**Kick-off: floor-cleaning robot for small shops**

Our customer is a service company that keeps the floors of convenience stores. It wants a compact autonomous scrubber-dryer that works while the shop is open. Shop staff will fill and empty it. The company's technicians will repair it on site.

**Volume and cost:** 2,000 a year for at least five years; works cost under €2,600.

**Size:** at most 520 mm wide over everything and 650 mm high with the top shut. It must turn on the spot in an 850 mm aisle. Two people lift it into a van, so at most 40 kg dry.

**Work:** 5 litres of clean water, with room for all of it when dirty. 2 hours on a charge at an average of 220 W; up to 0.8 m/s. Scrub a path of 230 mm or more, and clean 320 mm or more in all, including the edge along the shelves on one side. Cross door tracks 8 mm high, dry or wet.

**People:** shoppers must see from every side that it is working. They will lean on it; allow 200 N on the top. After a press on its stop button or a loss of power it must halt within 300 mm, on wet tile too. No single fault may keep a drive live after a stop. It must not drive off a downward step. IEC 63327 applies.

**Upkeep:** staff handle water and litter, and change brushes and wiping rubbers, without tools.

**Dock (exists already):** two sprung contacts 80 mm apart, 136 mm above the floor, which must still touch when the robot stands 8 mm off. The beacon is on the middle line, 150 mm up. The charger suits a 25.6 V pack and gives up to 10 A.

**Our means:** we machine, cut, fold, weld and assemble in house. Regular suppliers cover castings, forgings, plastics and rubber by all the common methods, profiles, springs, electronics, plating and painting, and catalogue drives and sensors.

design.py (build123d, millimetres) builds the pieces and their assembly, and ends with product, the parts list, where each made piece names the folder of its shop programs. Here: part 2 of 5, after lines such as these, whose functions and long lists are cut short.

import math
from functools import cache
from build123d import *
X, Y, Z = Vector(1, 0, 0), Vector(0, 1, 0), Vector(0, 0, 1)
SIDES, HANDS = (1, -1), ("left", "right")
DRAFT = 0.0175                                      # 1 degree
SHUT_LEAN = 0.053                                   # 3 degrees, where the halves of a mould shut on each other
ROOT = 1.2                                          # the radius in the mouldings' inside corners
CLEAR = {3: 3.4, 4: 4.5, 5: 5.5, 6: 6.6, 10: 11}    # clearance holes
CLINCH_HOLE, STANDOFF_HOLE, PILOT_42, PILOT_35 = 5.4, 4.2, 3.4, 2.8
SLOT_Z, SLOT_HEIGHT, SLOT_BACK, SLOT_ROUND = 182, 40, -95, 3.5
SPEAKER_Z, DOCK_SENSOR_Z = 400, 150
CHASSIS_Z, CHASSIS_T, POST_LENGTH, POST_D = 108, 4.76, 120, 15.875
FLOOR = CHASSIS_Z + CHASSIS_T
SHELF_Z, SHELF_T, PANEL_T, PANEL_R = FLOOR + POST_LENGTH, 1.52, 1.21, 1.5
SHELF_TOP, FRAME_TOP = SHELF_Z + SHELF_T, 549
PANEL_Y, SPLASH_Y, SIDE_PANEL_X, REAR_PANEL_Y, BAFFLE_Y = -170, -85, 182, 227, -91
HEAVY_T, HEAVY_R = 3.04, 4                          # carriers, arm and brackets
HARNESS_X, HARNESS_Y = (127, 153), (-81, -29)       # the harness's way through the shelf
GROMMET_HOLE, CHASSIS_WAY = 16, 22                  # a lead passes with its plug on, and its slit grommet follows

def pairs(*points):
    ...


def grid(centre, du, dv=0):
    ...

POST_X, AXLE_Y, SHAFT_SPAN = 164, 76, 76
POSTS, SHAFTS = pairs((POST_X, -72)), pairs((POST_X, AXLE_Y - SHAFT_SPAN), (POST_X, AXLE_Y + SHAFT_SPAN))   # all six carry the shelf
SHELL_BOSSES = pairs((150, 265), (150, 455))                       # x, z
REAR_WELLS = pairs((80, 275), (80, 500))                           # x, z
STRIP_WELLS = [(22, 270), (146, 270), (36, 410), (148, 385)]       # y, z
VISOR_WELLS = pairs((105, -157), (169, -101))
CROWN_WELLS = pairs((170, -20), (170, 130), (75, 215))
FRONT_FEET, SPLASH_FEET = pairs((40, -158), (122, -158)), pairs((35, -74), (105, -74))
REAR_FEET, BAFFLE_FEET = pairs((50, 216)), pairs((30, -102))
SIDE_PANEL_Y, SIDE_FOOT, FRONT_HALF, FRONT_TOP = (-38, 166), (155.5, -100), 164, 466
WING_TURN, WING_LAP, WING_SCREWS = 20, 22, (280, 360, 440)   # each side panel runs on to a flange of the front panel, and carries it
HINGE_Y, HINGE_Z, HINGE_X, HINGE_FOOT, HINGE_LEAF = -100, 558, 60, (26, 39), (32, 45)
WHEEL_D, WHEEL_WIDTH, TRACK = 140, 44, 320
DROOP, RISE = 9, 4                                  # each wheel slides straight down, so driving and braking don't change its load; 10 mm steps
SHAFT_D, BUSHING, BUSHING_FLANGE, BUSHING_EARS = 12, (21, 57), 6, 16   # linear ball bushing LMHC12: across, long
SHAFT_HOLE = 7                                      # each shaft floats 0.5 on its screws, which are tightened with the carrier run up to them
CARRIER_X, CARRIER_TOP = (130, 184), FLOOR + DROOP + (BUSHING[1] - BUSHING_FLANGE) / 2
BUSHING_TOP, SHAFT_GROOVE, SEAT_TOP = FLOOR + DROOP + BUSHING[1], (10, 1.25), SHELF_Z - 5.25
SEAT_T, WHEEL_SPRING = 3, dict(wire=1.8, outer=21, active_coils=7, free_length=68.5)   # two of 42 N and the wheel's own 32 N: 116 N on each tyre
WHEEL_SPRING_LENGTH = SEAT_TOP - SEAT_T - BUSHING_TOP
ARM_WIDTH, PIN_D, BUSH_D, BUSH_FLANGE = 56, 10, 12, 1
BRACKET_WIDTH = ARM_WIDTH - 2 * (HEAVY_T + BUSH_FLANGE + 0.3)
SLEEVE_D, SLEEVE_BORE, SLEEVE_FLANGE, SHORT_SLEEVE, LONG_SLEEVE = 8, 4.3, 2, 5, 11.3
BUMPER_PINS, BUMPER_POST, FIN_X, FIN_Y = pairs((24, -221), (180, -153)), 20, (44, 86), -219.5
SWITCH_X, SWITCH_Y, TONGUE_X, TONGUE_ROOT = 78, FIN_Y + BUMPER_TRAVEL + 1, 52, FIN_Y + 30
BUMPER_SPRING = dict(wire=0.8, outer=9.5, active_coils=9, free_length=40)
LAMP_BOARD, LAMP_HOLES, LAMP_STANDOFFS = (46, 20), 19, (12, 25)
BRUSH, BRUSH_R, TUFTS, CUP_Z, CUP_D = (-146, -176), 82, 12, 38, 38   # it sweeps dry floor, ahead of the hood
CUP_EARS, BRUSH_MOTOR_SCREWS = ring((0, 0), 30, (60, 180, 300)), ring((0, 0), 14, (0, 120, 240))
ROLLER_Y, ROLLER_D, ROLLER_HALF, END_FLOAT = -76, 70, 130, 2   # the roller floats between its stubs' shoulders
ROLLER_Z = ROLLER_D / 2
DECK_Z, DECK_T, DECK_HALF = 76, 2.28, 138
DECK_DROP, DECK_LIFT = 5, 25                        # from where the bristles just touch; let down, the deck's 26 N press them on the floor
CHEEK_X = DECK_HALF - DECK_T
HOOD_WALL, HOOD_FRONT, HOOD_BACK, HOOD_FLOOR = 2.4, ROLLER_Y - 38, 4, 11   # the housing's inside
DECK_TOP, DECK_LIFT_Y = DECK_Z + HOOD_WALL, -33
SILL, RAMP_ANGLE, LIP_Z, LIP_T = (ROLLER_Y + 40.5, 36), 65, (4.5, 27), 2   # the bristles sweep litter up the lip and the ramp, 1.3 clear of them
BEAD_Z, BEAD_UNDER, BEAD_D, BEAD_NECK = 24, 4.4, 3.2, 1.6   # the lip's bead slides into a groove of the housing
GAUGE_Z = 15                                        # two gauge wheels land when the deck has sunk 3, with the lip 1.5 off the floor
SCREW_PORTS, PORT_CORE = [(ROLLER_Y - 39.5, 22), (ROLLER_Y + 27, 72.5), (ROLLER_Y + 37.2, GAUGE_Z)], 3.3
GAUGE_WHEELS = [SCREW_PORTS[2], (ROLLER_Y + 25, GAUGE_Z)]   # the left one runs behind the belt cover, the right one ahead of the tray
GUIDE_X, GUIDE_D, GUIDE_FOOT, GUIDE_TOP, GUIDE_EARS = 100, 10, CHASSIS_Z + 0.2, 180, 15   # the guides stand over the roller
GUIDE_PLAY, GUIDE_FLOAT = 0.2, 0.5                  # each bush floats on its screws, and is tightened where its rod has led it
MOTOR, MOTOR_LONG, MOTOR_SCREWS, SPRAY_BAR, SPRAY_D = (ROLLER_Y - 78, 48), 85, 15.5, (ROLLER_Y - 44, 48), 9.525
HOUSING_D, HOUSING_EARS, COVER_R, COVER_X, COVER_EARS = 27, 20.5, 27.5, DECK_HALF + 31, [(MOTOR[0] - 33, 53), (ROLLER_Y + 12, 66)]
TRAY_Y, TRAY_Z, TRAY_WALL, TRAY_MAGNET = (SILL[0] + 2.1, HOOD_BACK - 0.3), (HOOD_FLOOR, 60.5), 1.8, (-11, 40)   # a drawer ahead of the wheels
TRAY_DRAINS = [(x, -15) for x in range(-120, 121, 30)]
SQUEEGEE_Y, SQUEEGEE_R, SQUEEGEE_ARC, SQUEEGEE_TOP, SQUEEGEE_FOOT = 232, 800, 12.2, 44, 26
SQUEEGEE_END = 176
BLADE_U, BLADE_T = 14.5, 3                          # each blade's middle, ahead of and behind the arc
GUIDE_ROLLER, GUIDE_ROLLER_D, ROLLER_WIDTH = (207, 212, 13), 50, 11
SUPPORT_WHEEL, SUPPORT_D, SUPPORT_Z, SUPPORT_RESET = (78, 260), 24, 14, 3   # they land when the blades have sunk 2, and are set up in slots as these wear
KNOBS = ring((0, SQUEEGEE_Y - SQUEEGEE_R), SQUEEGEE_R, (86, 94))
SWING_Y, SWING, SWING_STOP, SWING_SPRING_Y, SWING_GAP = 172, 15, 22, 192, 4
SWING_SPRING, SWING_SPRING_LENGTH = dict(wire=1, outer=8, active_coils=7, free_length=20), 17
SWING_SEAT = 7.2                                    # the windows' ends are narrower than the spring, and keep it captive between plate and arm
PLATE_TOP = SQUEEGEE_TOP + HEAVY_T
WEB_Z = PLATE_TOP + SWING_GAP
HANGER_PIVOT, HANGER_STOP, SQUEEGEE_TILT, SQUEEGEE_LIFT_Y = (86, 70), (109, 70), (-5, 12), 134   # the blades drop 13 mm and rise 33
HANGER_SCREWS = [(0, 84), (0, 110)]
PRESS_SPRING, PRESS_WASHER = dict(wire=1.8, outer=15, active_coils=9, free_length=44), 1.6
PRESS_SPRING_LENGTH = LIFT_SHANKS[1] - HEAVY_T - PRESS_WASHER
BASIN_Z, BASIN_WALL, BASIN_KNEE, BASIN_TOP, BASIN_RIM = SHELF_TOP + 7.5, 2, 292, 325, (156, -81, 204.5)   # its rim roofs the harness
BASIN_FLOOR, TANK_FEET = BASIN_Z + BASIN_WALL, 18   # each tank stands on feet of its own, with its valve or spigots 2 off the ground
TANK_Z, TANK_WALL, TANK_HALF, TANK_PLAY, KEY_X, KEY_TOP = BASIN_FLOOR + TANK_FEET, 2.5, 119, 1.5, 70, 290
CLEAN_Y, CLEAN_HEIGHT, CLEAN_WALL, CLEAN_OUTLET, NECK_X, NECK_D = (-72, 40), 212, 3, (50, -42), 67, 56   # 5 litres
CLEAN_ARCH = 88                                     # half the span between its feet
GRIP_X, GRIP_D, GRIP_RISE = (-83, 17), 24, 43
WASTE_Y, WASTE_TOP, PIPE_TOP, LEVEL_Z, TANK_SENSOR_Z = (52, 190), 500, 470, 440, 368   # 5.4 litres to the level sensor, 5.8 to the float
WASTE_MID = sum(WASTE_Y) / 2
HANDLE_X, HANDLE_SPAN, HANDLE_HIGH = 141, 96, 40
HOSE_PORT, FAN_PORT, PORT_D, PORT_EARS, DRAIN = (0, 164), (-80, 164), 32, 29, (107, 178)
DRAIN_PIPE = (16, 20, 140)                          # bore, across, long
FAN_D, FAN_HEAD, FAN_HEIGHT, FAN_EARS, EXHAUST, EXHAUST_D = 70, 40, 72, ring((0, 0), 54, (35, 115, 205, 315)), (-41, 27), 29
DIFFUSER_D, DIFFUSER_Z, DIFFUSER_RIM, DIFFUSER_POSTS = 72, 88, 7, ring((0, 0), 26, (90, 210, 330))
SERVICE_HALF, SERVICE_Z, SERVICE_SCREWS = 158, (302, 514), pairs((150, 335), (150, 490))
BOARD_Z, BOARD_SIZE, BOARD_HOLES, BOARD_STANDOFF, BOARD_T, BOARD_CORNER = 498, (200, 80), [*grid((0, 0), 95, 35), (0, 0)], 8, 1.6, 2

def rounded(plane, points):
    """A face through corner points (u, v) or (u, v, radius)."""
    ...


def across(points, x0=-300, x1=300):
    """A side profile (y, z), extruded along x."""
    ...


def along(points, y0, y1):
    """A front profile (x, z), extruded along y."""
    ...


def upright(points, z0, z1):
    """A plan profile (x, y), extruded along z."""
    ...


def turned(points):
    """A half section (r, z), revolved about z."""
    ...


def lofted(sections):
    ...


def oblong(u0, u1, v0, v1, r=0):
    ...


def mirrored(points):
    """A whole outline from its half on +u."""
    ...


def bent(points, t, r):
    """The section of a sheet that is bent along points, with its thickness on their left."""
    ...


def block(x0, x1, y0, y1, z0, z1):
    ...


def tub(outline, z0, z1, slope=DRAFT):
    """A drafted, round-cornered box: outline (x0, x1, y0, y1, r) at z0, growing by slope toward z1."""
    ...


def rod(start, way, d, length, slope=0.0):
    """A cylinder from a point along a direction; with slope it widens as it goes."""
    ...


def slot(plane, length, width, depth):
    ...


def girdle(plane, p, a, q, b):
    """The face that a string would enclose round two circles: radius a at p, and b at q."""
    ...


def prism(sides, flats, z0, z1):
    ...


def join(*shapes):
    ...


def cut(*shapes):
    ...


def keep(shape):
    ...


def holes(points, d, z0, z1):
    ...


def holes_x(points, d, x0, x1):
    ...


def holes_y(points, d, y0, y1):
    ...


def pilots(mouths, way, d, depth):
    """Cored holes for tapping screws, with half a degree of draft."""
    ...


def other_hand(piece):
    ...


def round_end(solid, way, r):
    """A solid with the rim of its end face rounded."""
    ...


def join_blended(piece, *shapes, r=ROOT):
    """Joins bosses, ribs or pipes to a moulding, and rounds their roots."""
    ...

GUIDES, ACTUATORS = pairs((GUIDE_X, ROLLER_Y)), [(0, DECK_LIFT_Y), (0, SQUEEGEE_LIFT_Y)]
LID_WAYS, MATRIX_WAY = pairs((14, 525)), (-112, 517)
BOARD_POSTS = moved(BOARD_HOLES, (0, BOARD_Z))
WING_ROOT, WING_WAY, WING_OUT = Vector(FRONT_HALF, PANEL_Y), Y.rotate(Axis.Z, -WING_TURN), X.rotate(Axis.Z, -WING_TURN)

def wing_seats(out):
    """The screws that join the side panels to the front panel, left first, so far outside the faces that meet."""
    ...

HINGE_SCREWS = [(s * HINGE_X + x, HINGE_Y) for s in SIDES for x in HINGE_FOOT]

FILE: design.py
def make_splash_wall():
    """Parts the dry bay from the tanks, and carries the lid's hinges."""
    with BuildPart() as wall:
        add(across(bent([(SPLASH_Y - 27, FRAME_TOP - PANEL_T), (SPLASH_Y - PANEL_T, FRAME_TOP - PANEL_T), (SPLASH_Y - PANEL_T, SHELF_TOP),
                         (SPLASH_Y + 20, SHELF_TOP)], PANEL_T, PANEL_R), -178, 178))
        for s in SIDES:
            cut(along(oblong(s * (HARNESS_X[0] - 3), s * 200, 200, 300, 6), -120, 0),
                along(oblong(s * HINGE_X - 8, s * HINGE_X + 8, HINGE_Z - 26, 600, 3), -120, 0))
        y0, y1, half, key_z = SPLASH_Y - 3, SPLASH_Y + 1, SERVICE_HALF - 16, SHELL_BOSSES[-1][1]
        cut(along(oblong(-half, half, SERVICE_Z[0] + 10, SERVICE_Z[1] - 9, 8), y0, y1))
        cut(along(oblong(4 - SERVICE_HALF, SERVICE_HALF - 4, key_z - 8, key_z + 8, 5), y0, y1), *holes_y(BOARD_POSTS[:2], 8, y0, y1))  # ways for a driver
        cut(*holes_y(LID_WAYS, GROMMET_HOLE, y0, y1), *holes_y(SERVICE_SCREWS, CLINCH_HOLE, y0, y1))
        cut(*holes(SPLASH_FEET, 5, SHELF_Z, SHELF_TOP + 3), *holes(VISOR_WELLS[2:] + HINGE_SCREWS, CLINCH_HOLE, FRAME_TOP - 3, FRAME_TOP + 1))
    return wall.part


def make_service_panel():
    """With the tanks out, it opens the way to the fuses, the plugs and the controller board."""
    with BuildPart() as panel:
        add(along(oblong(-SERVICE_HALF, SERVICE_HALF, *SERVICE_Z, 6), SPLASH_Y, SPLASH_Y + PANEL_T))
        cut(*holes_y(SERVICE_SCREWS, 5, SPLASH_Y, SPLASH_Y + PANEL_T))
    return panel.part


def make_left_side_panel():
    """The posts' own screws clamp its foot; its wing takes the front panel's load back to them."""
    x, (front, rear), (toe, heel) = SIDE_PANEL_X, SIDE_PANEL_Y, SIDE_FOOT
    tip = WING_ROOT + WING_WAY * 4 + WING_OUT * PANEL_T
    kink = tip.Y + (x - tip.X) / WING_WAY.X * WING_WAY.Y
    with BuildPart() as panel:
        add(along(bent([(toe, SHELF_TOP), (x, SHELF_TOP), (x, FRAME_TOP), (x - 21, FRAME_TOP)], PANEL_T, PANEL_R), heel, rear))
        cut(across([(heel - 1, FRONT_TOP), (front - 30, FRONT_TOP, 20), (front, FRONT_TOP + 40, 20), (front, 600), (heel - 1, 600)]))
        add(upright(bent([(tip.X, tip.Y), (x, kink), (x, heel)], PANEL_T, PANEL_R), SHELF_TOP + 12, FRONT_TOP))
        cut(*[across(oblong(*window, 15), x - 5, x + 1) for window in ((-10, 125, 295, 365), (-10, 125, 435, 520), (-95, -40, 295, 420))])
        cut(*holes_x(STRIP_WELLS, CLINCH_HOLE, x - 5, x + 1), *[seat * disc(CLEAR[4], -1, 3) for seat in wing_seats(0)[:len(WING_SCREWS)]])
        cut(*holes(POSTS[::2], CLEAR[6], SHELF_Z, SHELF_TOP + 3), *holes(SHAFTS[::2], SHAFT_HOLE, SHELF_Z, SHELF_TOP + 3))
        cut(*holes(CROWN_WELLS[:4:2], CLINCH_HOLE, FRAME_TOP - 3, FRAME_TOP + 1))
        cut(*[upright(oblong(toe, POST_X + 6, y - 6, y + 6, 4), FRAME_TOP - 3, FRAME_TOP + 1) for _, y in SHAFTS[::2]])  # ways for a driver
    return panel.part


def make_right_side_panel():
    return other_hand(make_left_side_panel())


SPEAKER_SCREWS, SENSOR_SCREWS = pairs((19, SPEAKER_Z)), pairs((15, LEVEL_Z), (15, TANK_SENSOR_Z))


def make_rear_panel():
    y = REAR_PANEL_Y
    with BuildPart() as panel:
        add(across(bent([(y - 19, SHELF_TOP), (y, SHELF_TOP), (y, FRAME_TOP), (y - 20, FRAME_TOP)], PANEL_T, PANEL_R), -94, 94))
        cut(along(oblong(-62, 62, 510, 600, 10), 200, 240), along(oblong(-55, 55, 265, 350, 15), 220, 240))
        cut(*holes_y(REAR_WELLS, CLINCH_HOLE, y - 3, y + 1), *holes_y(SPEAKER_SCREWS + SENSOR_SCREWS, CLEAR[3], y - 3, y + 1),
            *holes_y([(0, SPEAKER_Z)], 14, y - 3, y + 1))
        cut(*holes(REAR_FEET, CLEAR[4], SHELF_Z, SHELF_TOP + 3), *holes(CROWN_WELLS[4:], CLINCH_HOLE, FRAME_TOP - 3, FRAME_TOP + 1))
    return panel.part


def make_lidar_baffle():
    """Shuts the opening behind the lidar."""
    with BuildPart() as baffle:
        add(across(bent([(BAFFLE_Y + PANEL_T, SLOT_Z - 22), (BAFFLE_Y + PANEL_T, SHELF_Z), (BAFFLE_Y - 19, SHELF_Z)], PANEL_T, PANEL_R), -48, 48))
        cut(*holes(BAFFLE_FEET, CLEAR[4], SHELF_Z - 3, SHELF_TOP))
    return baffle.part


# ================================================================ running gear
def stop_window(pivot, pin, swing):
    """The window of an arm's cheek whose upper and lower edges meet the stop pin at the ends of the swing."""
    ends = [pivot[1] - (pin[0] - pivot[0]) * math.sin(math.radians(a)) for a in swing]
    return across(oblong(pin[0] - 6, pin[0] + 6, min(ends) - PIN_D / 2, max(ends) + PIN_D / 2, 3))


BUSHING_SCREWS = [p for shaft in SHAFTS for p in grid(shaft, 0, BUSHING_EARS)]


def make_wheel_carrier():
    """A bridge over the wheel, with a ball bushing at each end; its cheek takes the hub motor's flatted shaft."""
    (x0, x1), z, half = CARRIER_X, WHEEL_D / 2, SHAFT_SPAN + BUSHING_EARS + 7
    outline = mirrored([(22, z - 17, 14), (40, FLOOR + DROOP, 10), (half, CARRIER_TOP - 17, 3), (half, CARRIER_TOP + 15, 4)])
    with BuildPart() as carrier:
        add(along(bent([(x1, CARRIER_TOP + 15), (x1, CARRIER_TOP), (x0, CARRIER_TOP), (x0, 40)], HEAVY_T, HEAVY_R), AXLE_Y - half, AXLE_Y + half))
        keep(across([(AXLE_Y + p[0], *p[1:]) for p in outline]))
        cut(*holes(SHAFTS[::2], BUSHING[0] + 0.3, CARRIER_TOP - 5, CARRIER_TOP + 1),
            *holes([p for p in BUSHING_SCREWS if p[0] > 0], 4, CARRIER_TOP - 5, CARRIER_TOP + 1))
        cut(rod((x0 - 1, AXLE_Y, z), X, 12.3, 6) & block(x0 - 1, x0 + 5, AXLE_Y - 5.1, AXLE_Y + 5.1, z - 8, z + 8))
    return carrier.part


def make_squeegee_hanger():
    """A channel that stands on z = 0 and holds a pivot pin and a stop pin."""
    half, height, y0, y1 = BRACKET_WIDTH / 2, CHASSIS_Z - HANGER_PIVOT[1] + 11, HANGER_PIVOT[0] - 11, HANGER_STOP[0] + 9.5
    with BuildPart() as bracket:
        add(along(bent([(-half, height), (-half, 0), (half, 0), (half, height)], HEAVY_T, HEAVY_R), y0, y1))
        keep(across([(y0, -1), (y1, -1), (y1, height, 6), (y0, height, 6)]))
        cut(*holes_x([(y, CHASSIS_Z - z) for y, z in (HANGER_PIVOT, HANGER_STOP)], PIN_D, -half - 1, half + 1), *holes(HANGER_SCREWS, CLEAR[5], -1, 5))
    return bracket.part


# Turned pieces as steps (diameter, length) from z = 0 up.
PIN_GRIP, CLIP_GROOVE = ARM_WIDTH + 0.6, (8, 1.1)
PIVOT_PIN = [(15, 2.5), (PIN_D - 0.04, PIN_GRIP), CLIP_GROOVE, (PIN_D - 0.04, 2.5)]
GUIDE_COLLAR = GUIDE_FOOT - DECK_LIFT - DECK_TOP
GUIDE_ROD = [(15, GUIDE_COLLAR), (GUIDE_D - GUIDE_PLAY, GUIDE_TOP + DECK_DROP - DECK_TOP - GUIDE_COLLAR), CLIP_GROOVE, (GUIDE_D - GUIDE_PLAY, 3)]
GUIDE_THREAD = 10
DRIVE_STUB = [(9.95, 12), (12, CHEEK_X - ROLLER_HALF), (8.005, 8), (7.98, 21)]
IDLER_STUB = [(9.95, 22), (12, CHEEK_X - ROLLER_HALF - END_FLOAT), DRIVE_STUB[2]]
DOG_Z, STUB_FLAT = 7, (3.55, 10)                    # the cross pin; the set screw's flat, from the axis and long
CHARGING_STUD = [(22, 2.5), (6, 2), (4.6, 2), (6, 11)]


def stepped(steps, edge=0.4):
    """The half section of a stepped shaft, its ends chamfered."""
    points, z = [], 0
    for d, length in steps:
        points += [(d / 2, z), (d / 2, z + length)]
        z += length
    (r0, _), (r1, _) = points[0], points[-1]
    return [(0, 0), (r0 - edge, 0), (r0, edge), *points[1:-1], (r1, z - edge), (r1 - edge, z), (0, z)]


def shaft(steps, *bores):
    with BuildPart() as piece:
        add(turned(stepped(steps)))
        if bores:
            cut(*bores)
    return piece.part


def make_pivot_pin():
    return shaft(PIVOT_PIN)


def sleeve_steps(length):
    return [(14, SLEEVE_FLANGE), (SLEEVE_D, length)]


def make_short_sleeve():
    return shaft(sleeve_steps(SHORT_SLEEVE), *holes([(0, 0)], SLEEVE_BORE, 0, 20))


def make_long_sleeve():
    return shaft(sleeve_steps(LONG_SLEEVE), *holes([(0, 0)], SLEEVE_BORE, 0, 20))


def make_spring_seat():
    """Hangs on the shaft under its clip; its nose guides the spring and is the bump stop."""
    nose = SEAT_TOP - BUSHING_TOP - RISE
    with BuildPart() as seat:
        add(turned([(6.6, 0), (11.5, 0), (11.5, SEAT_T), (8.3, SEAT_T), (7.9, nose), (6.15, nose)]))
    return seat.part


def coil(spring, length):
    with BuildPart() as tube:
        with BuildSketch():
            Circle(spring["outer"] / 2)
            Circle(spring["outer"] / 2 - spring["wire"], mode=Mode.SUBTRACT)
        extrude(amount=length)
    return tube.part


def make_wheel_spring():
    return coil(WHEEL_SPRING, WHEEL_SPRING_LENGTH)


def make_bumper_spring():
    return coil(BUMPER_SPRING, TONGUE_ROOT - FIN_Y)


def make_centring_spring():
    return coil(SWING_SPRING, SWING_SPRING_LENGTH)


def make_squeegee_spring():
    return coil(PRESS_SPRING, PRESS_SPRING_LENGTH)


# ================================================================ brush deck
ROLLER_AXIS = (ROLLER_Y, ROLLER_Z)
HOUSING_SCREWS, MOTOR_HOLES = grid(ROLLER_AXIS, HOUSING_EARS), grid(MOTOR, MOTOR_SCREWS, MOTOR_SCREWS)


def on_ramp(z, under=0.0):
    """The point (y, z) at that height on the ramp, or so far under its face."""
    slope = math.radians(RAMP_ANGLE)
    return SILL[0] - (SILL[1] - z) / math.tan(slope) + under / math.sin(slope), z


def lip_bead(play=0.0):
    """The bead behind the lip, on its neck; with play, their groove."""
    with BuildSketch() as bead:
        with Locations(Location(on_ramp(BEAD_Z), RAMP_ANGLE - 90)):
            with Locations((BEAD_UNDER, 0)):
                Circle(BEAD_D / 2 + play)
            with Locations((LIP_T / 2, 0)):
                Rectangle(BEAD_UNDER - LIP_T / 2, BEAD_NECK + 2 * play, align=(Align.MIN, Align.CENTER))
    return bead.sketch.face()


def housing_section():
    """Hood, tray channel and ramp in one profile, with a groove for the lip and open ports for the plates' screws and the spray bar."""
    t, wall, (lip, roof, foot) = HOOD_WALL, TRAY_Y[0] - 0.3, SCREW_PORTS
    with BuildSketch() as section:
        add(rounded(Plane.XY, bent([(HOOD_FRONT, lip[1]), (HOOD_FRONT, DECK_Z), (HOOD_BACK, DECK_Z), (HOOD_BACK, HOOD_FLOOR), (wall - 1, HOOD_FLOOR)], t, 0.6)))
        Polygon(SILL, on_ramp(LIP_Z[1]), on_ramp(LIP_Z[1], LIP_T), on_ramp(HOOD_FLOOR - t, LIP_T), (wall, HOOD_FLOOR - t), (wall, SILL[1]), align=None)
        Polygon(*oblong(HOOD_BACK - 5, HOOD_BACK + 1, TRAY_Z[1] + 0.5, TRAY_Z[1] + 2.5), align=None)  # keeps litter from behind the tray
        add(lip_bead(0.1), mode=Mode.SUBTRACT)
        for centre, bore, slit, way, more in ((lip, PORT_CORE, 1.7, -90, 2.2), (roof, PORT_CORE, 1.7, -90, 2.2), (foot, PORT_CORE, 1.7, -90, 0),
                                              (SPRAY_BAR, SPRAY_D + 0.3, 5, 0, 2.2)):
            with Locations(Location(centre, way)):
                if more:
                    Circle(bore / 2 + more)
                Circle(bore / 2, mode=Mode.SUBTRACT)
                Rectangle(8, slit, align=(Align.MIN, Align.CENTER), mode=Mode.SUBTRACT)
    return section.sketch.face()


PORT_THREAD, HOUSING_DRAINS = 14, [ACTUATORS[0], *TRAY_DRAINS[::2]]   # a key reaches the lift screw through the first


def make_brush_housing():
    """The deck's backbone. The roller runs in its front half, and the tray slides in its rear half."""
    with BuildPart() as housing:
        extrude(Plane.YZ.offset(-CHEEK_X) * housing_section(), 2 * CHEEK_X, dir=X)
        cut(*holes(GUIDES, CLEAR[5], DECK_Z - 1, DECK_TOP), *holes(ACTUATORS[:1], 9, DECK_Z - 1, DECK_TOP), *holes(HOUSING_DRAINS, 7, 0, SILL[1] + 2))
        cut(*holes_x(SCREW_PORTS[:2], 4, -CHEEK_X, PORT_THREAD - CHEEK_X))
    return housing.part


LIP_HALF = CHEEK_X - 0.3


def lip_section():
    foot, top = LIP_Z[0], LIP_Z[1] - 0.2
    with BuildSketch() as section:
        Polygon(on_ramp(foot), on_ramp(foot, LIP_T), on_ramp(top, LIP_T), on_ramp(top), align=None)
        add(lip_bead())
    return section.sketch.face()


def make_ramp_lip():
    """A length of extruded rubber. The end plates shut it in; with the idler plate off, it draws out for renewal."""
    with BuildPart() as lip:
        extrude(Plane.YZ.offset(-LIP_HALF) * lip_section(), 2 * LIP_HALF, dir=X)
    return lip.part


def make_drive_plate():
    """Shuts the housing's left end and the whole back of the belt case, and carries the motor. The tray's magnet holds on it."""
    nose, foot, x0, x1 = COVER_EARS[0][0] - 9, ROLLER_Z - COVER_R - 1, CHEEK_X - 1, DECK_HALF + 1
    with BuildPart() as plate:
        add(across([(nose, 26, 20), (ROLLER_Y - 2.5, foot, COVER_R), (ROLLER_Y + 42, foot, 10), (ROLLER_Y + 50, HOOD_FLOOR - 2, 10),
                    (HOOD_BACK + 1, HOOD_FLOOR - 2, 3), (HOOD_BACK + 1, DECK_TOP, 3), (nose, DECK_TOP, 14)], CHEEK_X, DECK_HALF))
        for points, d in (([ROLLER_AXIS], HOUSING_D + 0.2), (HOUSING_SCREWS + COVER_EARS, CLINCH_HOLE), ([SPRAY_BAR], CLEAR[6]), ([MOTOR], 24),
                          (SCREW_PORTS, CLEAR[4])):
            cut(*holes_x(points, d, x0, x1))
        cut(*[slot(Plane.YZ.offset(x0).shift_origin((x0, y, z)), 5.4, CLEAR[3], 5) for y, z in MOTOR_HOLES])  # slots tension the belt
    return plate.part


def make_idler_plate():
    """Two thumb screws free it with its bearing and stub; the roller then draws out sideways."""
    front, notch, back, over = SCREW_PORTS[0][0] - 4.6, SPRAY_BAR[0] + 8.5, TRAY_Y[0] - 0.8, TRAY_Z[1] + 0.8
    with BuildPart() as plate:
        add(across([(front, 16, 4), (ROLLER_Y + 4, 16, 8), (ROLLER_Y + 17, GAUGE_Z - 8, 8), (back, GAUGE_Z - 8, 3), (back, over, 1), (HOOD_BACK + 1, over, 2),
                    (HOOD_BACK + 1, DECK_TOP, 3), (notch, DECK_TOP, 3), (notch, 38, 4), (front, 33, 3)], -DECK_HALF, -CHEEK_X))
        for points, d in (([ROLLER_AXIS], HOUSING_D + 0.2), (HOUSING_SCREWS + GAUGE_WHEELS[1:], CLINCH_HOLE), (SCREW_PORTS[:2], CLEAR[4])):
            cut(*holes_x(points, d, -DECK_HALF - 1, 1 - CHEEK_X))
    return plate.part


TRAY_X, TAB_LONG, TAB_HALF = (-DECK_HALF, CHEEK_X - 3), 30, 14


def tray_room(inset):
    room = tub((TRAY_X[0] + inset, TRAY_X[1] - inset, TRAY_Y[0] + inset, TRAY_Y[1] - inset, 4 - inset), TRAY_Z[1], TRAY_Z[0] + inset, -0.01)
    return round_end(room, -Z, ROOT + TRAY_WALL - inset)


def tray_mouth():
    """The front is open down to the sill; the far end slopes, to pass under the lift screw."""
    outline = [(TRAY_Y[0] - 1.5, SILL[1] - 0.5), (TRAY_Y[0] + 3.5, SILL[1] - 0.5), (TRAY_MAGNET[0] - 9, TRAY_Z[1] + 1), (TRAY_Y[0] - 3, TRAY_Z[1] + 1)]
    return across(outline) & along([(TRAY_X[0] + 4 + 40 * SHUT_LEAN, 30), (200, 30), (200, 70), (TRAY_X[0] + 4, 70)], -60, 20)


def make_debris_tray():
    """A drawer that pulls out to the right by its tab, with the deck up or down; water runs off through its floor."""
    top, middle = TRAY_Z[1], sum(TRAY_Y) / 2
    with BuildPart() as tray:
        add(tray_room(0))
        tip, root = TRAY_X[0] - TAB_LONG, TRAY_X[0] + 1
        add(upright([(tip, middle - TAB_HALF, 12), (root, middle - TAB_HALF), (root, middle + TAB_HALF), (tip, middle + TAB_HALF, 12)], top - 3, top))
        fillet(tray.edges().sort_by_distance((TRAY_X[0], middle, top - 3))[0], ROOT)
        join_blended(tray, rod((CHEEK_X - 0.2, *TRAY_MAGNET), -X, 13.4, 4), r=TRAY_WALL / 2)
        cut(tray_room(TRAY_WALL), tray_mouth(), *holes([(tip + TAB_HALF, middle)], 20, top - 3, top))
        cut(*holes_x([TRAY_MAGNET], 10.2, CHEEK_X - 3, CHEEK_X), *holes(TRAY_DRAINS, 3, 0, TRAY_Z[0] + 3))
    return tray.part


def make_guide_rod():
    return shaft(GUIDE_ROD, *holes([(0, 0)], 5, 0, GUIDE_THREAD))


def make_guide_bush():
    low, high = GUIDE_FOOT - FLOOR, GUIDE_TOP - FLOOR
    with BuildPart() as bush:
        with BuildSketch():
            SlotOverall(2 * GUIDE_EARS + 12, 20)
        extrude(amount=3)
        add(turned([(0, low), (7.4, low), (7.5, 0), (8, 3), (7.3, high), (0, high)]))
        cut(*holes([(0, 0)], GUIDE_D, low, high), *holes(grid((0, 0), GUIDE_EARS), 4 + 2 * GUIDE_FLOAT, 0, 3))
    return bush.part


SEAT_D, SEAT_DEPTH = 21.93, 7


def make_bearing_housing():
    """Seat for a 608 bearing; z = 0 is the cheek's inner face."""
    with BuildPart() as housing:
        add(turned([(SEAT_D / 2, 0), (HOUSING_D / 2, 0), (HOUSING_D / 2, DECK_T), (14, DECK_T + 3), (13.8, 9), (5, 9), (5, 7.6), (9.5, 7.6),
                    (9.5, SEAT_DEPTH), (SEAT_D / 2, SEAT_DEPTH)]))
        join(*[Solid.extrude(girdle(Plane.XY.offset(DECK_T), (0, 0), 16, ear, 5), Z * 3) - disc(24, 0, 9) for ear in grid((0, 0), HOUSING_EARS)])
        cut(*holes(grid((0, 0), HOUSING_EARS), CLEAR[4], 0, 9))
    return housing.part


def make_drive_stub():
    end = sum(length for _, length in DRIVE_STUB)
    return shaft(DRIVE_STUB, rod((-6, 0, DOG_Z), X, 3, 12), block(STUB_FLAT[0], 5, -4, 4, end - STUB_FLAT[1], end))


def make_idler_stub():
    return shaft(IDLER_STUB)


BELT_SPAN = math.dist(ROLLER_AXIS, MOTOR)


def cover_room(inset):
    middle, way = (Vector(0, *ROLLER_AXIS) + Vector(0, *MOTOR)) / 2, Vector(0, *MOTOR) - Vector(0, *ROLLER_AXIS)
    faces = []
    for x, r in ((DECK_HALF, COVER_R + 0.5 - inset), (COVER_X - inset, COVER_R - inset)):
        with BuildSketch(Plane(middle + X * x, x_dir=way, z_dir=X)) as outline:
            SlotCenterToCenter(BELT_SPAN, 2 * r)
        faces.append(outline.sketch.face())
    return lofted(faces)


def make_belt_cover():
    with BuildPart() as cover:
        add(cover_room(0))
        join(*holes_x(COVER_EARS, 14, DECK_HALF, DECK_HALF + 3))
        cut(cover_room(2), *holes_x(COVER_EARS, CLEAR[4], CHEEK_X, DECK_HALF + 5))
    return cover.part


SPRAY_WALL, SPRAY_THREAD, SPRAY_JETS, JET_D = 2.3, 8, range(-108, 109, 36), 0.7


def make_spray_bar():
    """Tapped M6 at both ends; its plug clamps it to the drive plate. Its jets wet the roller inside the hood."""
    with BuildPart() as bar:
        add(rod((-CHEEK_X, 0, 0), X, SPRAY_D, 2 * CHEEK_X))
        cut(rod((-CHEEK_X, 0, 0), X, SPRAY_D - 2 * SPRAY_WALL, 2 * CHEEK_X), *holes_y([(x, 0) for x in SPRAY_JETS], JET_D, 0, 6))
        cut(*[rod((s * CHEEK_X, 0, 0), -X * s, 6, SPRAY_THREAD) for s in SIDES])
    return bar.part


def cup_ears(points):
    """Ears under z = 0, which run in to a cup's wall."""
    return [slot(Plane((0.8 * x, 0.8 * y, -3), x_dir=(x, y, 0)), 0.4 * math.hypot(x, y) + 12, 12, 3) for x, y in points]


def make_side_brush_cup():
    """Carries the gearmotor and keeps hair and spray off it."""
    r, depth = CUP_D / 2, CHASSIS_Z - CUP_Z
    with BuildPart() as cup:
        add(turned([(0, -depth), (r + 2.5, -depth, 3), (r + 2.5 + DRAFT * depth, 0), (0, 0)]))
        join(*cup_ears(CUP_EARS))
        cut(turned([(0, 3 - depth), (r, 3 - depth, 0.5), (r + DRAFT * depth, 0), (0, 0)]), *holes(CUP_EARS, CLEAR[4], -4, 1))
        cut(*holes([(0, 0)], 12.3, -depth, 4 - depth), *holes(BRUSH_MOTOR_SCREWS, CLEAR[3], -depth, 4 - depth))
    return cup.part


# ================================================================ squeegee
ARC_CENTRE = (0, SQUEEGEE_Y - SQUEEGEE_R)
ARC_AXIS = Axis((*ARC_CENTRE, 0), Z)

def swept(section, angle):
    """A section (ahead or behind the squeegee's arc, z), revolved to both sides of the middle."""
    return Solid.revolve(rounded(Plane.YZ, [(SQUEEGEE_Y + p[0], *p[1:]) for p in section]).rotate(ARC_AXIS, -angle), 2 * angle, ARC_AXIS)


def within_ends(half, lean=DRAFT):
    return along(mirrored([(half, SQUEEGEE_FOOT - 2), (half - 30 * lean, SQUEEGEE_FOOT + 28)]), 150, 280)


def channel(inset=0.0):
    foot, top = SQUEEGEE_FOOT, SQUEEGEE_TOP - inset
    return swept([(inset - 18.6, foot), (18.6 - inset, foot), (18.25 - inset, top - 1.2), (17 - inset, top), (inset - 17, top),
                  (inset - 18.25, top - 1.2)], SQUEEGEE_ARC + 2) & within_ends(SQUEEGEE_END - inset)


def roller_arm(s, inset=0.0):
    x, y, _ = GUIDE_ROLLER
    return tub((*sorted((s * (x - 46 + inset), s * (x + 15 - inset))), y - 15 + inset, y + 18 - inset, 14 - inset), SQUEEGEE_FOOT,
               SQUEEGEE_TOP - inset, -0.06)


def pocket(room, r):
    """A room that is open below, with its other edges rounded."""
    with BuildPart() as core:
        add(room)
        fillet(core.edges().filter_by(lambda e: e.center().Z > SQUEEGEE_FOOT + 1), r)
    return core.part


SPIGOT_TOP, SNOUT_Z, DAM_Z = SQUEEGEE_TOP + 22, 9, 7
FOLD_ROOM = [(-14, 0), (-0.5, 0), (-9, SQUEEGEE_FOOT - 3), (-14, SQUEEGEE_FOOT - 3)]   # snout and dams are cut back, so that the front blade can trail


def make_squeegee_body():
    """A curved channel with a groove for each blade; dams shut its ends, so the air sweeps the floor at about 25 m/s into the snout."""
    top, foot, roof, boss = SQUEEGEE_TOP, SQUEEGEE_FOOT, SQUEEGEE_TOP - 3, GUIDE_ROLLER[2] + LONG_SLEEVE
    groove = lambda u, half: swept([(u - half - 0.1, foot - 1), (u + half + 0.1, foot - 1), (u + half - 0.15, roof), (u - half + 0.15, roof)],
                                   SQUEEGEE_ARC + 2) & within_ends(SQUEEGEE_END - 2.5)
    with BuildPart() as body:
        add(channel())
        for s in SIDES:
            join(roller_arm(s))
            cut(pocket(roller_arm(s, 2.5) - within_ends(SQUEEGEE_END - 0.5, -DRAFT), ROOT))
            join_blended(body, rod((s * GUIDE_ROLLER[0], GUIDE_ROLLER[1], boss), Z, 8.6, 18, DRAFT))
        dam = tub((-1, 1, SQUEEGEE_Y - 12.3, SQUEEGEE_Y + 12.3, 0.5), DAM_Z, roof + 1, 0.01)
        dams = [dam.rotate(ARC_AXIS, s * (SQUEEGEE_ARC - 0.4)) for s in SIDES]
        snout = rod((0, SQUEEGEE_Y, SNOUT_Z), Z, 24, roof + 1 - SNOUT_Z, 0.009).rotate(Axis((0, SQUEEGEE_Y, 0), Z), 90)
        cut(*[pocket(room, ROOT) for room in groove(0, 10.5).cut(*dams, snout).solids()], *[pocket(groove(s * BLADE_U, BLADE_T / 2), 0.5) for s in SIDES])
        join_blended(body, *[rod((x, y, top - 11), Z, 11, 9, DRAFT) for x, y in KNOBS])
        join_blended(body, rod((0, SQUEEGEE_Y, SPIGOT_TOP), -Z, 24.6, 23, DRAFT), r=1)  # spigot for a 25 mm hose
        join(*dams, snout)
        beads = [rod((0, SQUEEGEE_Y + s * BLADE_U + t * (BLADE_T / 2 + 0.3), foot + 0.5), Z, 1.2, roof - foot, 0.01) for s in SIDES for t in SIDES]
        join(*[bead.rotate(ARC_AXIS, a) for bead in beads for a in BLADE_NOTCHES])  # they bite 0.3 to 0.45 into each side of a blade
        ends = [rod((0, SQUEEGEE_Y + s * BLADE_U, foot + 0.5), Z, 3.6, roof - foot, 0.01) for s in SIDES]
        join(*[end.rotate(ARC_AXIS, s * (SQUEEGEE_ARC + 0.1)) for end in ends for s in SIDES])  # these stop the blades creeping along
        cut(*holes(KNOBS, 6, top - 9, top), *pilots(pairs((*GUIDE_ROLLER[:2], boss)), Z, PILOT_42, roof - boss),
            rod((0, SQUEEGEE_Y, SPIGOT_TOP), -Z, 19.6, SPIGOT_TOP - SNOUT_Z, 0.009))
        cut(swept(FOLD_ROOM, SQUEEGEE_ARC))
    return body.part


BLADE_HEIGHT, BLADE_NOTCHES, NOTCH = SQUEEGEE_TOP - 3, (-10.5, -7.5, -4.5, -1.5, 1.5, 4.5, 7.5, 10.5), (0.4, 5)   # notches: degrees wide, high


def make_rear_blade():
    with BuildPart() as blade:
        add(swept(oblong(BLADE_U - BLADE_T / 2, BLADE_U + BLADE_T / 2, 0, BLADE_HEIGHT), SQUEEGEE_ARC))
    return blade.part


def make_front_blade():
    """Notched, to let the water in."""
    with BuildPart() as blade:
        add(swept(oblong(-BLADE_U - BLADE_T / 2, -BLADE_U + BLADE_T / 2, 0, BLADE_HEIGHT), SQUEEGEE_ARC))
        cut(*[swept(oblong(-20, -10, -1, NOTCH[1]), NOTCH[0] / 2).rotate(ARC_AXIS, a) for a in BLADE_NOTCHES])
    return blade.part


def spring_window():
    """Its rear edge is an arc about the swing's pivot, so that plate and arm leave the spring its room as they turn."""
    half, front = SWING_SPRING_LENGTH / 2, SWING_SPRING_Y - SWING_SEAT / 2
    reach = math.hypot(half, front + SWING_SEAT - SWING_Y)
    return rod((0, SWING_Y, 40), Z, 2 * reach, 16) & block(-half, half, front, SQUEEGEE_Y, 40, 56)


def make_swing_plate():
    """Clamped on the body by two knobs; its ears carry the support wheels"""
    x, y = SUPPORT_WHEEL
    with BuildPart() as plate:
        add(along(bent([(x, SUPPORT_Z - 7), (x, PLATE_TOP), (-x, PLATE_TOP), (-x, SUPPORT_Z - 7)], HEAVY_T, HEAVY_R), 140, y + 10))
        keep(upright(mirrored([(9, SWING_Y - SWING_STOP - 6, 6), (22, 172, 20), (24, 205, 10), (66, 213, 8), (66, y - 10, 1.5), (90, y - 10),
                               (90, y + 10), (45, y + 10, 8), (30, 246, 4), (14, 246, 3), (14, 217, 12)]), 0, 50))
        cut(spring_window(), *holes(KNOBS, CLEAR[5], 40, 50), *holes([(0, SWING_Y), (0, SWING_Y - SWING_STOP)], 4, 40, 50),
            slot(Plane((-90, y, SUPPORT_Z + SUPPORT_RESET / 2), x_dir=Z, z_dir=X), CLEAR[4] + SUPPORT_RESET, CLEAR[4], 180))
    return plate.part


def make_squeegee_arm():
    """Trails from the hanger; the swing plate turns under its web"""
    half, (y, z) = ARM_WIDTH / 2, HANGER_PIVOT
    with BuildPart() as arm:
        add(along(bent([(-half, z + 11), (-half, WEB_Z), (half, WEB_Z), (half, z + 11)], HEAVY_T, HEAVY_R), 122, 208))
        cheek = [(y - 12, z - 12, 10), (119, z - 16, 3), (119, WEB_Z + 9), (124, WEB_Z + 9), (124, z + 11), (y - 12, z + 11, 10)]
        join(*[across(cheek, s * half, s * (half - HEAVY_T)) for s in SIDES])
        cut(stop_window(HANGER_PIVOT, HANGER_STOP, SQUEEGEE_TILT), *holes_x([HANGER_PIVOT], BUSH_D, -30, 30), spring_window(),
            *holes([(0, SWING_Y)], SLEEVE_D + 0.3, 50, 56))
        cut(slot(Plane((0, SQUEEGEE_LIFT_Y - 0.75, 50), x_dir=Y), 15, 9, 6))
        with BuildSketch(Plane.XY.offset(50)):
            SlotArc(CenterArc((0, SWING_Y), SWING_STOP, 270 - SWING + 0.6, 2 * SWING - 1.2, mode=Mode.PRIVATE), SLEEVE_D + 0.5)
        extrude(amount=6, mode=Mode.SUBTRACT)
    return arm.part


def disc_wheel(d):
    """Rim, web and hub, cored from both sides."""
    r, w, hub = d / 2, ROLLER_WIDTH, SLEEVE_D / 2 + 0.12
    with BuildPart() as wheel:
        add(turned([(hub, 0), (hub + 2.4, 0), (hub + 2.6, 4), (r - 2.8, 4), (r - 2.6, 0), (r - 0.4, 0, 1), (r, w / 2), (r - 0.4, w, 1), (r - 2.6, w),
                    (r - 2.8, w - 4), (hub + 2.6, w - 4), (hub + 2.4, w), (hub, w)]))
    return wheel.part


def make_guide_roller():
    return disc_wheel(GUIDE_ROLLER_D)


def make_support_wheel():
    return disc_wheel(SUPPORT_D)


# ================================================================ water and air
CLEAN_TOP, NECK = TANK_Z + CLEAN_HEIGHT, (NECK_X, sum(CLEAN_Y) / 2)
NECK_TOP, FILLER_D, OUTLET_D, SPIGOT_END = CLEAN_TOP + 22, 42, 16, BASIN_FLOOR + 2
RISER_R, COLLAR_TOP, DRAIN_END = 19.7, TANK_Z - 4, BASIN_Z - 20
COLLARS = [(HOSE_PORT, RISER_R, 0.85), (FAN_PORT, RISER_R, 0.85), (CLEAN_OUTLET, 12.15, 0.25)]   # the bore's radius at its top, and its taper


def basin_room(grow):
    """The basin's inside, or with grow its outside: close round both tanks, then flared to lead them in."""
    half, front, rear = TANK_HALF + TANK_PLAY + grow, CLEAN_Y[0] - TANK_PLAY - grow, WASTE_Y[1] + TANK_PLAY + grow
    (x, y0, y1), lean, short = BASIN_RIM, DRAFT * (BASIN_KNEE - BASIN_Z), BASIN_WALL - grow
    rows = [(BASIN_Z + short, half, front, rear), (BASIN_KNEE + 0.3 * short, half + lean, front - lean, rear + lean),
            *[(BASIN_TOP - down, x - less, y0 + less, y1 - less) for down, less in ((3 - 0.3 * short, 1.2 * short + 0.05), (0, 1.2 * short))]]
    return lofted([rounded(Plane.XY.offset(z), oblong(-u, u, v0, v1, 16 + grow)) for z, u, v0, v1 in rows])


def make_tank_basin():
    """Catches what is spilt, and drains it down its own pipe to the floor ahead of the squeegee. Its collars seal on the port seals and on the
    socket's O-ring, so it holds water to its rim. Its key enters a groove in each tank, so a tank that is turned round stands 28 high or more
    and the lid won't shut. It lifts out for the battery."""
    floor, peak, (near, far) = BASIN_Z + 1, CLEAN_Y[1] + 3, (CLEAN_Y[1] + TANK_PLAY, WASTE_Y[0] - TANK_PLAY)
    fin = lambda x0, x1, y0, y1, top: tub((x0, x1, y0, y1, 0.4), top, floor, 0.01)
    with BuildPart() as basin:
        add(basin_room(BASIN_WALL))
        cut(basin_room(0))
        for s in SIDES:
            join(fin(*sorted((s * (KEY_X - 10), s * 130)), peak - 0.6, peak + 0.6, KEY_TOP) & basin_room(1))
            join(fin(s * 95 - 0.6, s * 95 + 0.6, near + 0.5, far - 0.5, KEY_TOP) & across([(near, floor), (far, floor), (far, floor + 12), (peak, KEY_TOP), (near, KEY_TOP)]))
        join(fin(KEY_X - 0.7, KEY_X + 0.7, CLEAN_Y[1] - 7, WASTE_Y[0] + 7, KEY_TOP))
        for (x, y), r, taper in COLLARS:
            join(rod((x, y, COLLAR_TOP), -Z, 2 * r + 4, COLLAR_TOP - floor, taper / (COLLAR_TOP - BASIN_FLOOR)))
            cut(Location((x, y)) * turned([(0, BASIN_Z), (r + taper + 1.1, BASIN_Z), (r + taper, BASIN_FLOOR), (r, COLLAR_TOP), (0, COLLAR_TOP)]))
        join(rod((*DRAIN, DRAIN_END), Z, DRAIN_PIPE[0] + 0.2, floor - DRAIN_END, 0.01))
        cut(rod((*DRAIN, DRAIN_END), Z, DRAIN_PIPE[0] - 3, BASIN_FLOOR - DRAIN_END, 0.01))
    return basin.part


def clean_tank_body(inset=0.0):
    (front, rear), (x0, x1), y, groove = CLEAN_Y, GRIP_X, NECK[1], 11 + inset
    with BuildPart() as tank:
        add(block(inset - TANK_HALF, TANK_HALF - inset, front + inset, rear - inset, BASIN_FLOOR + inset, CLEAN_TOP - inset))
        fillet(tank.edges().sort_by(Axis.Z)[4:], 20 - inset)
        fillet(tank.faces().sort_by(Axis.Z)[0].edges(), 8 - inset)
        cut(along(mirrored([(CLEAN_ARCH + inset, BASIN_Z), (CLEAN_ARCH + inset, TANK_Z + inset, 4 + inset)]), front, rear))
        arch = tank.faces(Select.LAST).filter_by(lambda f: abs(f.center().X) < CLEAN_ARCH + inset + 0.1 and f.bounding_box().max.Z < TANK_Z + inset + 0.1)
        fillet([e for e in tank.edges() if sum(e in f.edges() for f in arch) == 1], 5 - inset)
        add(rod((*NECK, CLEAN_TOP - 10), Z, NECK_D - 2 * inset, NECK_TOP - CLEAN_TOP + 10 - inset))
        fillet(tank.faces().sort_by(Axis.Z)[-1].edges(), 6 - inset)
        with BuildLine() as path:
            FilletPolyline(*[(x, y, CLEAN_TOP + z) for x, z in ((x0, -10), (x0, GRIP_RISE), (x1, GRIP_RISE), (x1, -10))], radius=20)
        with BuildSketch(Plane((x0, y, CLEAN_TOP - 10))):
            Circle(GRIP_D / 2 - inset)
        sweep(path=path.line)
        fillet([e for e in tank.edges().filter_by(GeomType.CIRCLE) if e.is_closed and abs(e.center().Z - CLEAN_TOP + inset) < 0.1], 3 + inset)
        cut(Location((KEY_X, rear + 2)) * turned([(0, BASIN_Z), (groove, BASIN_Z), (groove, KEY_TOP + 6 + groove, groove - 0.5), (0, KEY_TOP + 6 + groove)]))
        fillet(tank.edges(Select.NEW), 4 - inset)
    return tank.part


def make_clean_tank():
    with BuildPart() as tank:
        add(clean_tank_body())
        cut(clean_tank_body(CLEAN_WALL), *holes([CLEAN_OUTLET], OUTLET_D, TANK_Z - 1, TANK_Z + 8), *holes([NECK], FILLER_D, CLEAN_TOP, NECK_TOP))
    return tank.part


def waste_outline(inset):
    return inset - TANK_HALF, TANK_HALF - inset, WASTE_Y[0] + inset, WASTE_Y[1] - inset, 18 - inset


def waste_room(inset):
    """The inside; with no inset, the outside down to the foot of its skirt."""
    low = TANK_Z + inset if inset else BASIN_FLOOR
    with BuildPart() as room:
        add(tub(waste_outline(inset - DRAFT * (low - TANK_Z)), low, WASTE_TOP))
        if inset:
            fillet(room.faces().sort_by(Axis.Z)[0].edges(), 4.5 - inset)
        cut(tub((KEY_X - 8 - inset, KEY_X + 8 + inset, WASTE_Y[0] - 20, WASTE_Y[0] + 9 + inset, 4 + inset), KEY_TOP + 4 + inset, BASIN_Z))
        if inset:
            fillet(room.edges(Select.NEW), ROOT)
    return room.part


WASTE_FLARE = DRAFT * (WASTE_TOP - TANK_Z)
CATCH_X, CATCH_Z = TANK_HALF + WASTE_FLARE + 9, WASTE_TOP - 12   # the lip at each end that the lid snaps under
HANDLE_SCREWS = [p for s in SIDES for p in grid((s * HANDLE_X, WASTE_MID), 0, HANDLE_SPAN / 2)]


def waste_rim(out):
    grow = WASTE_FLARE + out
    return -TANK_HALF - grow, TANK_HALF + grow, WASTE_Y[0] - grow, WASTE_Y[1] + grow, 18 + grow


def standpipe(port, inset):
    return rod((*port, PIPE_TOP), -Z, 27 - 2 * inset, PIPE_TOP - TANK_Z, 0.0095)


def at_both_ends(shape):
    return shape, shape.rotate(Axis((0, WASTE_MID, 0), Z), 180)


def catch(profile, half):
    """A profile (x, z) in the middle of each end of the waste tank; its sides have draft."""
    sides = across([(WASTE_MID + u, z) for u, z in mirrored([(half - 0.4, WASTE_TOP - 30), (half + 0.1, WASTE_TOP + 10)])])
    return at_both_ends(along(profile, *WASTE_Y) & sides)


def make_waste_tank():
    """Dirty water rises in one standpipe and air leaves by the other, so the tank lifts straight out by its two handles."""
    under = WASTE_TOP - TANK_WALL
    with BuildPart() as tank:
        add(waste_room(0))
        cut(round_end(tub(waste_outline(TANK_WALL - 0.1), TANK_Z, BASIN_FLOOR, 0.009), Z, ROOT))
        cut(along(mirrored([(41, BASIN_FLOOR), (40, BASIN_FLOOR + 6, 3)]), WASTE_Y[0] - 1, WASTE_Y[1] + 1))  # spills pass under the skirt to the drain
        add(upright(oblong(*waste_rim(5)), under, WASTE_TOP))
        fillet(tank.faces().filter_by(Plane.XY).sort_by(Axis.Z)[-2].inner_wires()[0].edges(), ROOT)
        join(*[upright(oblong(x - 22 * math.copysign(1, x), x + 7 * math.copysign(1, x), y - 11, y + 11, 7), under, WASTE_TOP) for x, y in HANDLE_SCREWS])
        for _, y in HANDLE_SCREWS[:2]:
            gusset = along([(TANK_HALF, under + 1), (TANK_HALF, under - 26), (HANDLE_X + 3, under), (HANDLE_X + 3, under + 1)], y - 11, y + 11)
            ribs = [tub((TANK_HALF + 2, HANDLE_X + 7, v - 0.6, v + 0.6, 0.3), under - 27, under + 1, 0.01) & gusset for _, v in grid((0, y), 0, 7)]
            join_blended(tank, *[twin for rib in ribs for twin in at_both_ends(rib)], r=ROOT / 2)
        join(*catch([(TANK_HALF, under), (CATCH_X - 2.3, under, ROOT), (CATCH_X - 2.2, CATCH_Z), (CATCH_X - 0.15, CATCH_Z), (CATCH_X, WASTE_TOP),
                     (TANK_HALF, WASTE_TOP)], 14))
        cut(waste_room(TANK_WALL), *holes(HANDLE_SCREWS, CLEAR[4], under, WASTE_TOP))
        for x, y in (HOSE_PORT, FAN_PORT):
            spigot = turned([(0, SPIGOT_END), (14.2, SPIGOT_END), (15.5, SPIGOT_END + 3), (15.7, TANK_Z + 1), (0, TANK_Z + 1)])
            join_blended(tank, Location((x, y)) * spigot)
            join_blended(tank, standpipe((x, y), 0))
            cut(rod((x, y, PIPE_TOP), -Z, 22, PIPE_TOP - SPIGOT_END, 0.009))
    return tank.part


GASKET_T, GASKET_SET, GASKET_EDGES = 3, 2.2, (4.5, -3.8)   # drawn as the fan's 4 kPa squeeze it, with 140 N
TANK_LID_Z = WASTE_TOP + GASKET_SET


def barb_windows():
    """The mould reaches the barbs through these, with wedges that shut on its core."""
    top = TANK_LID_Z + 20
    wedge = tub((CATCH_X - 1.4, CATCH_X + 3, WASTE_MID - 6.5, WASTE_MID + 6.5, 0.3), CATCH_Z, top, SHUT_LEAN)
    return at_both_ends(wedge & along([(TANK_HALF, CATCH_Z), (CATCH_X + 0.4, CATCH_Z), (CATCH_X + 0.7, top), (TANK_HALF, top)], *WASTE_Y))


def make_waste_tank_lid():
    """A thumb springs each end's catch off the tank's lip."""
    middle, top, arm = WASTE_MID, TANK_LID_Z + TANK_WALL, CATCH_X + 0.3
    with BuildPart() as lid:
        add(upright(oblong(*waste_rim(5)), TANK_LID_Z, top))
        join_blended(lid, tub(waste_rim(-3), TANK_LID_Z + 1, TANK_LID_Z - 12, -0.03) - tub(waste_rim(-5.2), TANK_LID_Z + 1, TANK_LID_Z - 13, 0.01))
        join_blended(lid, tub((-50, 50, middle - 1, middle + 1, 0.5), TANK_LID_Z + 16, TANK_LID_Z + 2, 0.015))  # grip
        baffle = tub((-38.7, -37.3, middle + 1, WASTE_Y[1] - 4, 0.5), PIPE_TOP - 8, TANK_LID_Z + 1, 0.009)
        join_blended(lid, *at_both_ends(baffle), r=1)  # keep the jet of dirty water from the fan's pipe
        join(*catch([(TANK_HALF, TANK_LID_Z), (arm - 0.1, TANK_LID_Z, ROOT), (arm + 0.15, CATCH_Z - 11), (arm + 1.55, CATCH_Z - 11), (arm + 1.85, top),
                     (TANK_HALF, top)], 12),
             *at_both_ends(along([(arm + 1, CATCH_Z), (CATCH_X - 0.85, CATCH_Z), (arm + 0.2, CATCH_Z - 3), (arm + 1, CATCH_Z - 3)], middle - 6, middle + 6)))
        cut(*barb_windows())
    return lid.part


def make_tank_gasket():
    with BuildPart() as gasket:
        add(upright(oblong(*waste_rim(GASKET_EDGES[0])), 0, GASKET_T))
        cut(upright(oblong(*waste_rim(GASKET_EDGES[1])), 0, GASKET_T))
    return gasket.part


SEAL_LIP = COLLAR_TOP - 3 - SHELF_TOP


def make_port_seal():
    """The basin stands on its foot, and its collar squeezes the top of the riser by 0.6 all round; its lip is stretched 4% over the waste tank's spigot."""
    foot, top, lip, r = BASIN_Z - SHELF_TOP, COLLAR_TOP - SHELF_TOP, SEAL_LIP, RISER_R + 0.65
    with BuildPart() as seal:
        add(turned([(18, 0), (24, 0), (23.8, foot), (r + 0.25, foot), (r, top - 1), (r - 0.9, top), (17.8, top), (17.5, lip + 0.7), (14.9, lip + 0.6),
                    (14.9, lip - 0.6), (17.5, lip - 0.7)]))
    return seal.part


PORT_RING, RING_GROOVE = (35, 2), 1.5


def make_hose_port():
    """Tail for a 25 mm hose; an O-ring seals it to the shelf."""
    with BuildPart() as port:
        with BuildSketch(Plane.XY.offset(-3)):
            SlotOverall(2 * PORT_EARS + 11, 46)
        extrude(amount=3)
        join_blended(port, turned([(0, -2), (18.8, -2), (18.6, -7, 3), (12.8, -12, ROOT), (12.3, -34), (0, -34)]))
        cut(turned([(0, 0), (16.3, 0), (16.2, -5.5, ROOT), (10.4, -10.5, 3), (10, -34), (0, -34)]), *holes(grid((0, 0), PORT_EARS), CLEAR[4], -4, 1))
        cut(turned(oblong(PORT_RING[0] / 2, PORT_RING[0] / 2 + 2.7, -RING_GROOVE, 1, 0.5)))
    return port.part


SLEEVE_LIP, SLEEVE_GRIP, FAN_CUSHION, CUSHION_SET = 4, 16, (68, 50, 8), 6
FAN_CASE, FAN_CASE_R, EXHAUST_END = SLEEVE_LIP + FAN_HEAD + CUSHION_SET + 3, FAN_D / 2 + 6, CHASSIS_Z - 4 - SHELF_Z


def fan_room(grow):
    """The plenum round the fan's head, and its pipe; with grow, their outside."""
    floor, pipe = 3 - FAN_CASE - 1.2 * grow, EXHAUST_D / 2 - 2.5
    plenum = lofted([girdle(Plane.XY.offset(z), (0, 0), FAN_CASE_R + more, EXHAUST, pipe + 0.5 + more)
                     for z, more in ((floor, grow), (0, grow + DRAFT * FAN_CASE))])
    return plenum + rod((*EXHAUST, floor), -Z, 2 * pipe + 1.8 * grow, floor - EXHAUST_END, -0.01)


def make_fan_case():
    """Pipes the damp working air down through the chassis, ahead of the squeegee. The motor hangs out below, in dry cooling air."""
    with BuildPart() as case:
        add(fan_room(2.5))
        join(*cup_ears(FAN_EARS))
        cut(fan_room(0), *holes(FAN_EARS, CLEAR[4], -4, 1), *holes([(0, 0)], FAN_CUSHION[1] + 4, -FAN_CASE, 4 - FAN_CASE))
    return case.part


def make_exhaust_diffuser():
    """The fan's jet strikes this dish, and leaves over its rim along the chassis' underside at 4 m/s, far from the wet floor. It weeps by a small hole."""
    r, high = DIFFUSER_D / 2, CHASSIS_Z - DIFFUSER_Z
    with BuildPart() as dish:
        add(turned([(0, 0), (r - 3, 0, 3), (r - 0.04, DIFFUSER_RIM - 2), (r, DIFFUSER_RIM), (r - 2, DIFFUSER_RIM), (r - 2.1, DIFFUSER_RIM - 1.4),
                    (r - 4.1, 2, 1), (0, 2)]))
        join(*[rod((x, y, high), -Z, 7.6, high - 1, 0.009) for x, y in DIFFUSER_POSTS])
        cut(*pilots([(x, y, high) for x, y in DIFFUSER_POSTS], -Z, PILOT_42, high - 2), rod((0, -26, 2), -Z, 3, 2, -DRAFT))
    return dish.part


def make_fan_cushion():
    with BuildPart() as cushion:
        with BuildSketch():
            Circle(FAN_CUSHION[0] / 2)
            Circle(FAN_CUSHION[1] / 2, mode=Mode.SUBTRACT)
        extrude(amount=FAN_CUSHION[2])
    return cushion.part


def make_fan_sleeve():
    """Holds the fan softly, and seals its inlet to the shelf."""
    with BuildPart() as sleeve:
        add(turned([(19, 0.6), (26, 0.6), (26, 0), (FAN_CASE_R + 1.2, 0), (FAN_CASE_R + 0.9, -SLEEVE_GRIP), (FAN_D / 2 - 0.9, -SLEEVE_GRIP),
                    (FAN_D / 2 - 0.9, -SLEEVE_LIP), (19, -SLEEVE_LIP)]))
    return sleeve.part


# ================================================================ electrics
def make_charging_stud():
    return shaft(CHARGING_STUD)


def bare_board(size, mounts):
    with BuildPart() as board:
        with BuildSketch():
            RectangleRounded(*size, BOARD_CORNER)
            with Locations(*mounts):
                Circle(1.6, mode=Mode.SUBTRACT)
        extrude(amount=BOARD_T)
    return board.part


def make_controller_board():
    return bare_board(BOARD_SIZE, BOARD_HOLES)


def make_lamp_board():
    return bare_board(LAMP_BOARD, grid((0, 0), LAMP_HOLES))


# ================================================================ bought parts
PITCH = {3: 0.5, 4: 0.7, 5: 0.8, 6: 1, 10: 1.5}
BUTTON_HEADS = {3: (5.7, 1.65, 2), 4: (7.6, 2.2, 2.5), 5: (9.5, 2.75, 3), 6: (10.5, 3.3, 4), 10: (17.5, 5.5, 6)}   # ISO 7380: across, high, key
PAN_HEADS = {3.5: (6.6, 2.9), 4.2: (8, 3.5)}


def built(*solids, less=()):
    with BuildPart() as piece:
        join(*solids)
        if less:
            cut(*less)
    return piece.part


def disc(d, z0, z1, bore=0):
    return turned(oblong(bore / 2, d / 2, z0, z1))


def thread(d, start, end, male=False, pitch=None):
    return {"male": male, "d": d, "pitch": pitch or PITCH[d], "from": list(start), "to": list(end)}


def tapped(d, points, z0, z1):
    return [thread(d, (x, y, z0), (x, y, z1)) for x, y in points]


@cache
def screw(size):
    kind, sizes = size.split()
    d, length = (float(v) for v in sizes.lstrip("M").split("x"))
    if kind == "TAPPING":
        across_head, high = PAN_HEADS[d]
        return built(turned([(0, -length), (0.1 * d, -length), (d / 2, 0.8 * d - length), (d / 2, 0), (across_head / 2, 0),
                             (across_head / 2, 0.55 * high), (0.32 * across_head, high), (0, high)]),
                     less=[block(-1.6, 1.6, -0.4, 0.4, high - 1.6, high), block(-0.4, 0.4, -1.6, 1.6, high - 1.6, high)])
    tip = [(0, -length), (0.39 * d, -length), (d / 2, 0.12 * d - length), (d / 2, 0)]
    if kind == "ISO4026":
        return built(turned([*tip, (0, 0)]), less=[prism(6, d / 2, -d / 2, 0)])
    across_head, high, key = BUTTON_HEADS[d]
    return built(turned([*tip, (across_head / 2, 0), (across_head / 2, 0.15 * high), (0.4 * across_head, 0.65 * high), (0.65 * key, high),
                         (0, high)]), less=[prism(6, key, 0.4 * high, high)])


def nut(d, flats, high):
    return built(prism(6, flats, 0, high), less=[disc(d, 0, high)])


def clinch_nut():
    return built(disc(7.9, 0, 2, 4), disc(CLINCH_HOLE, -0.9, 0, 4))


def e_clip(groove, outer, thick):
    return built(disc(outer, 0, thick, groove), less=[block(0, outer, -0.44 * groove, 0.44 * groove, 0, thick)])


def grommet(hole, sheet, bore):
    """Pushed in from above, barb first."""
    r = hole / 2
    return built(turned([(bore / 2, -2), (r - 0.2, -2), (r + 1, -0.3), (r + 1, 0), (r, 0), (r, sheet), (r + 2, sheet), (r + 2, sheet + 2, 1),
                         (bore / 2, sheet + 2)]))
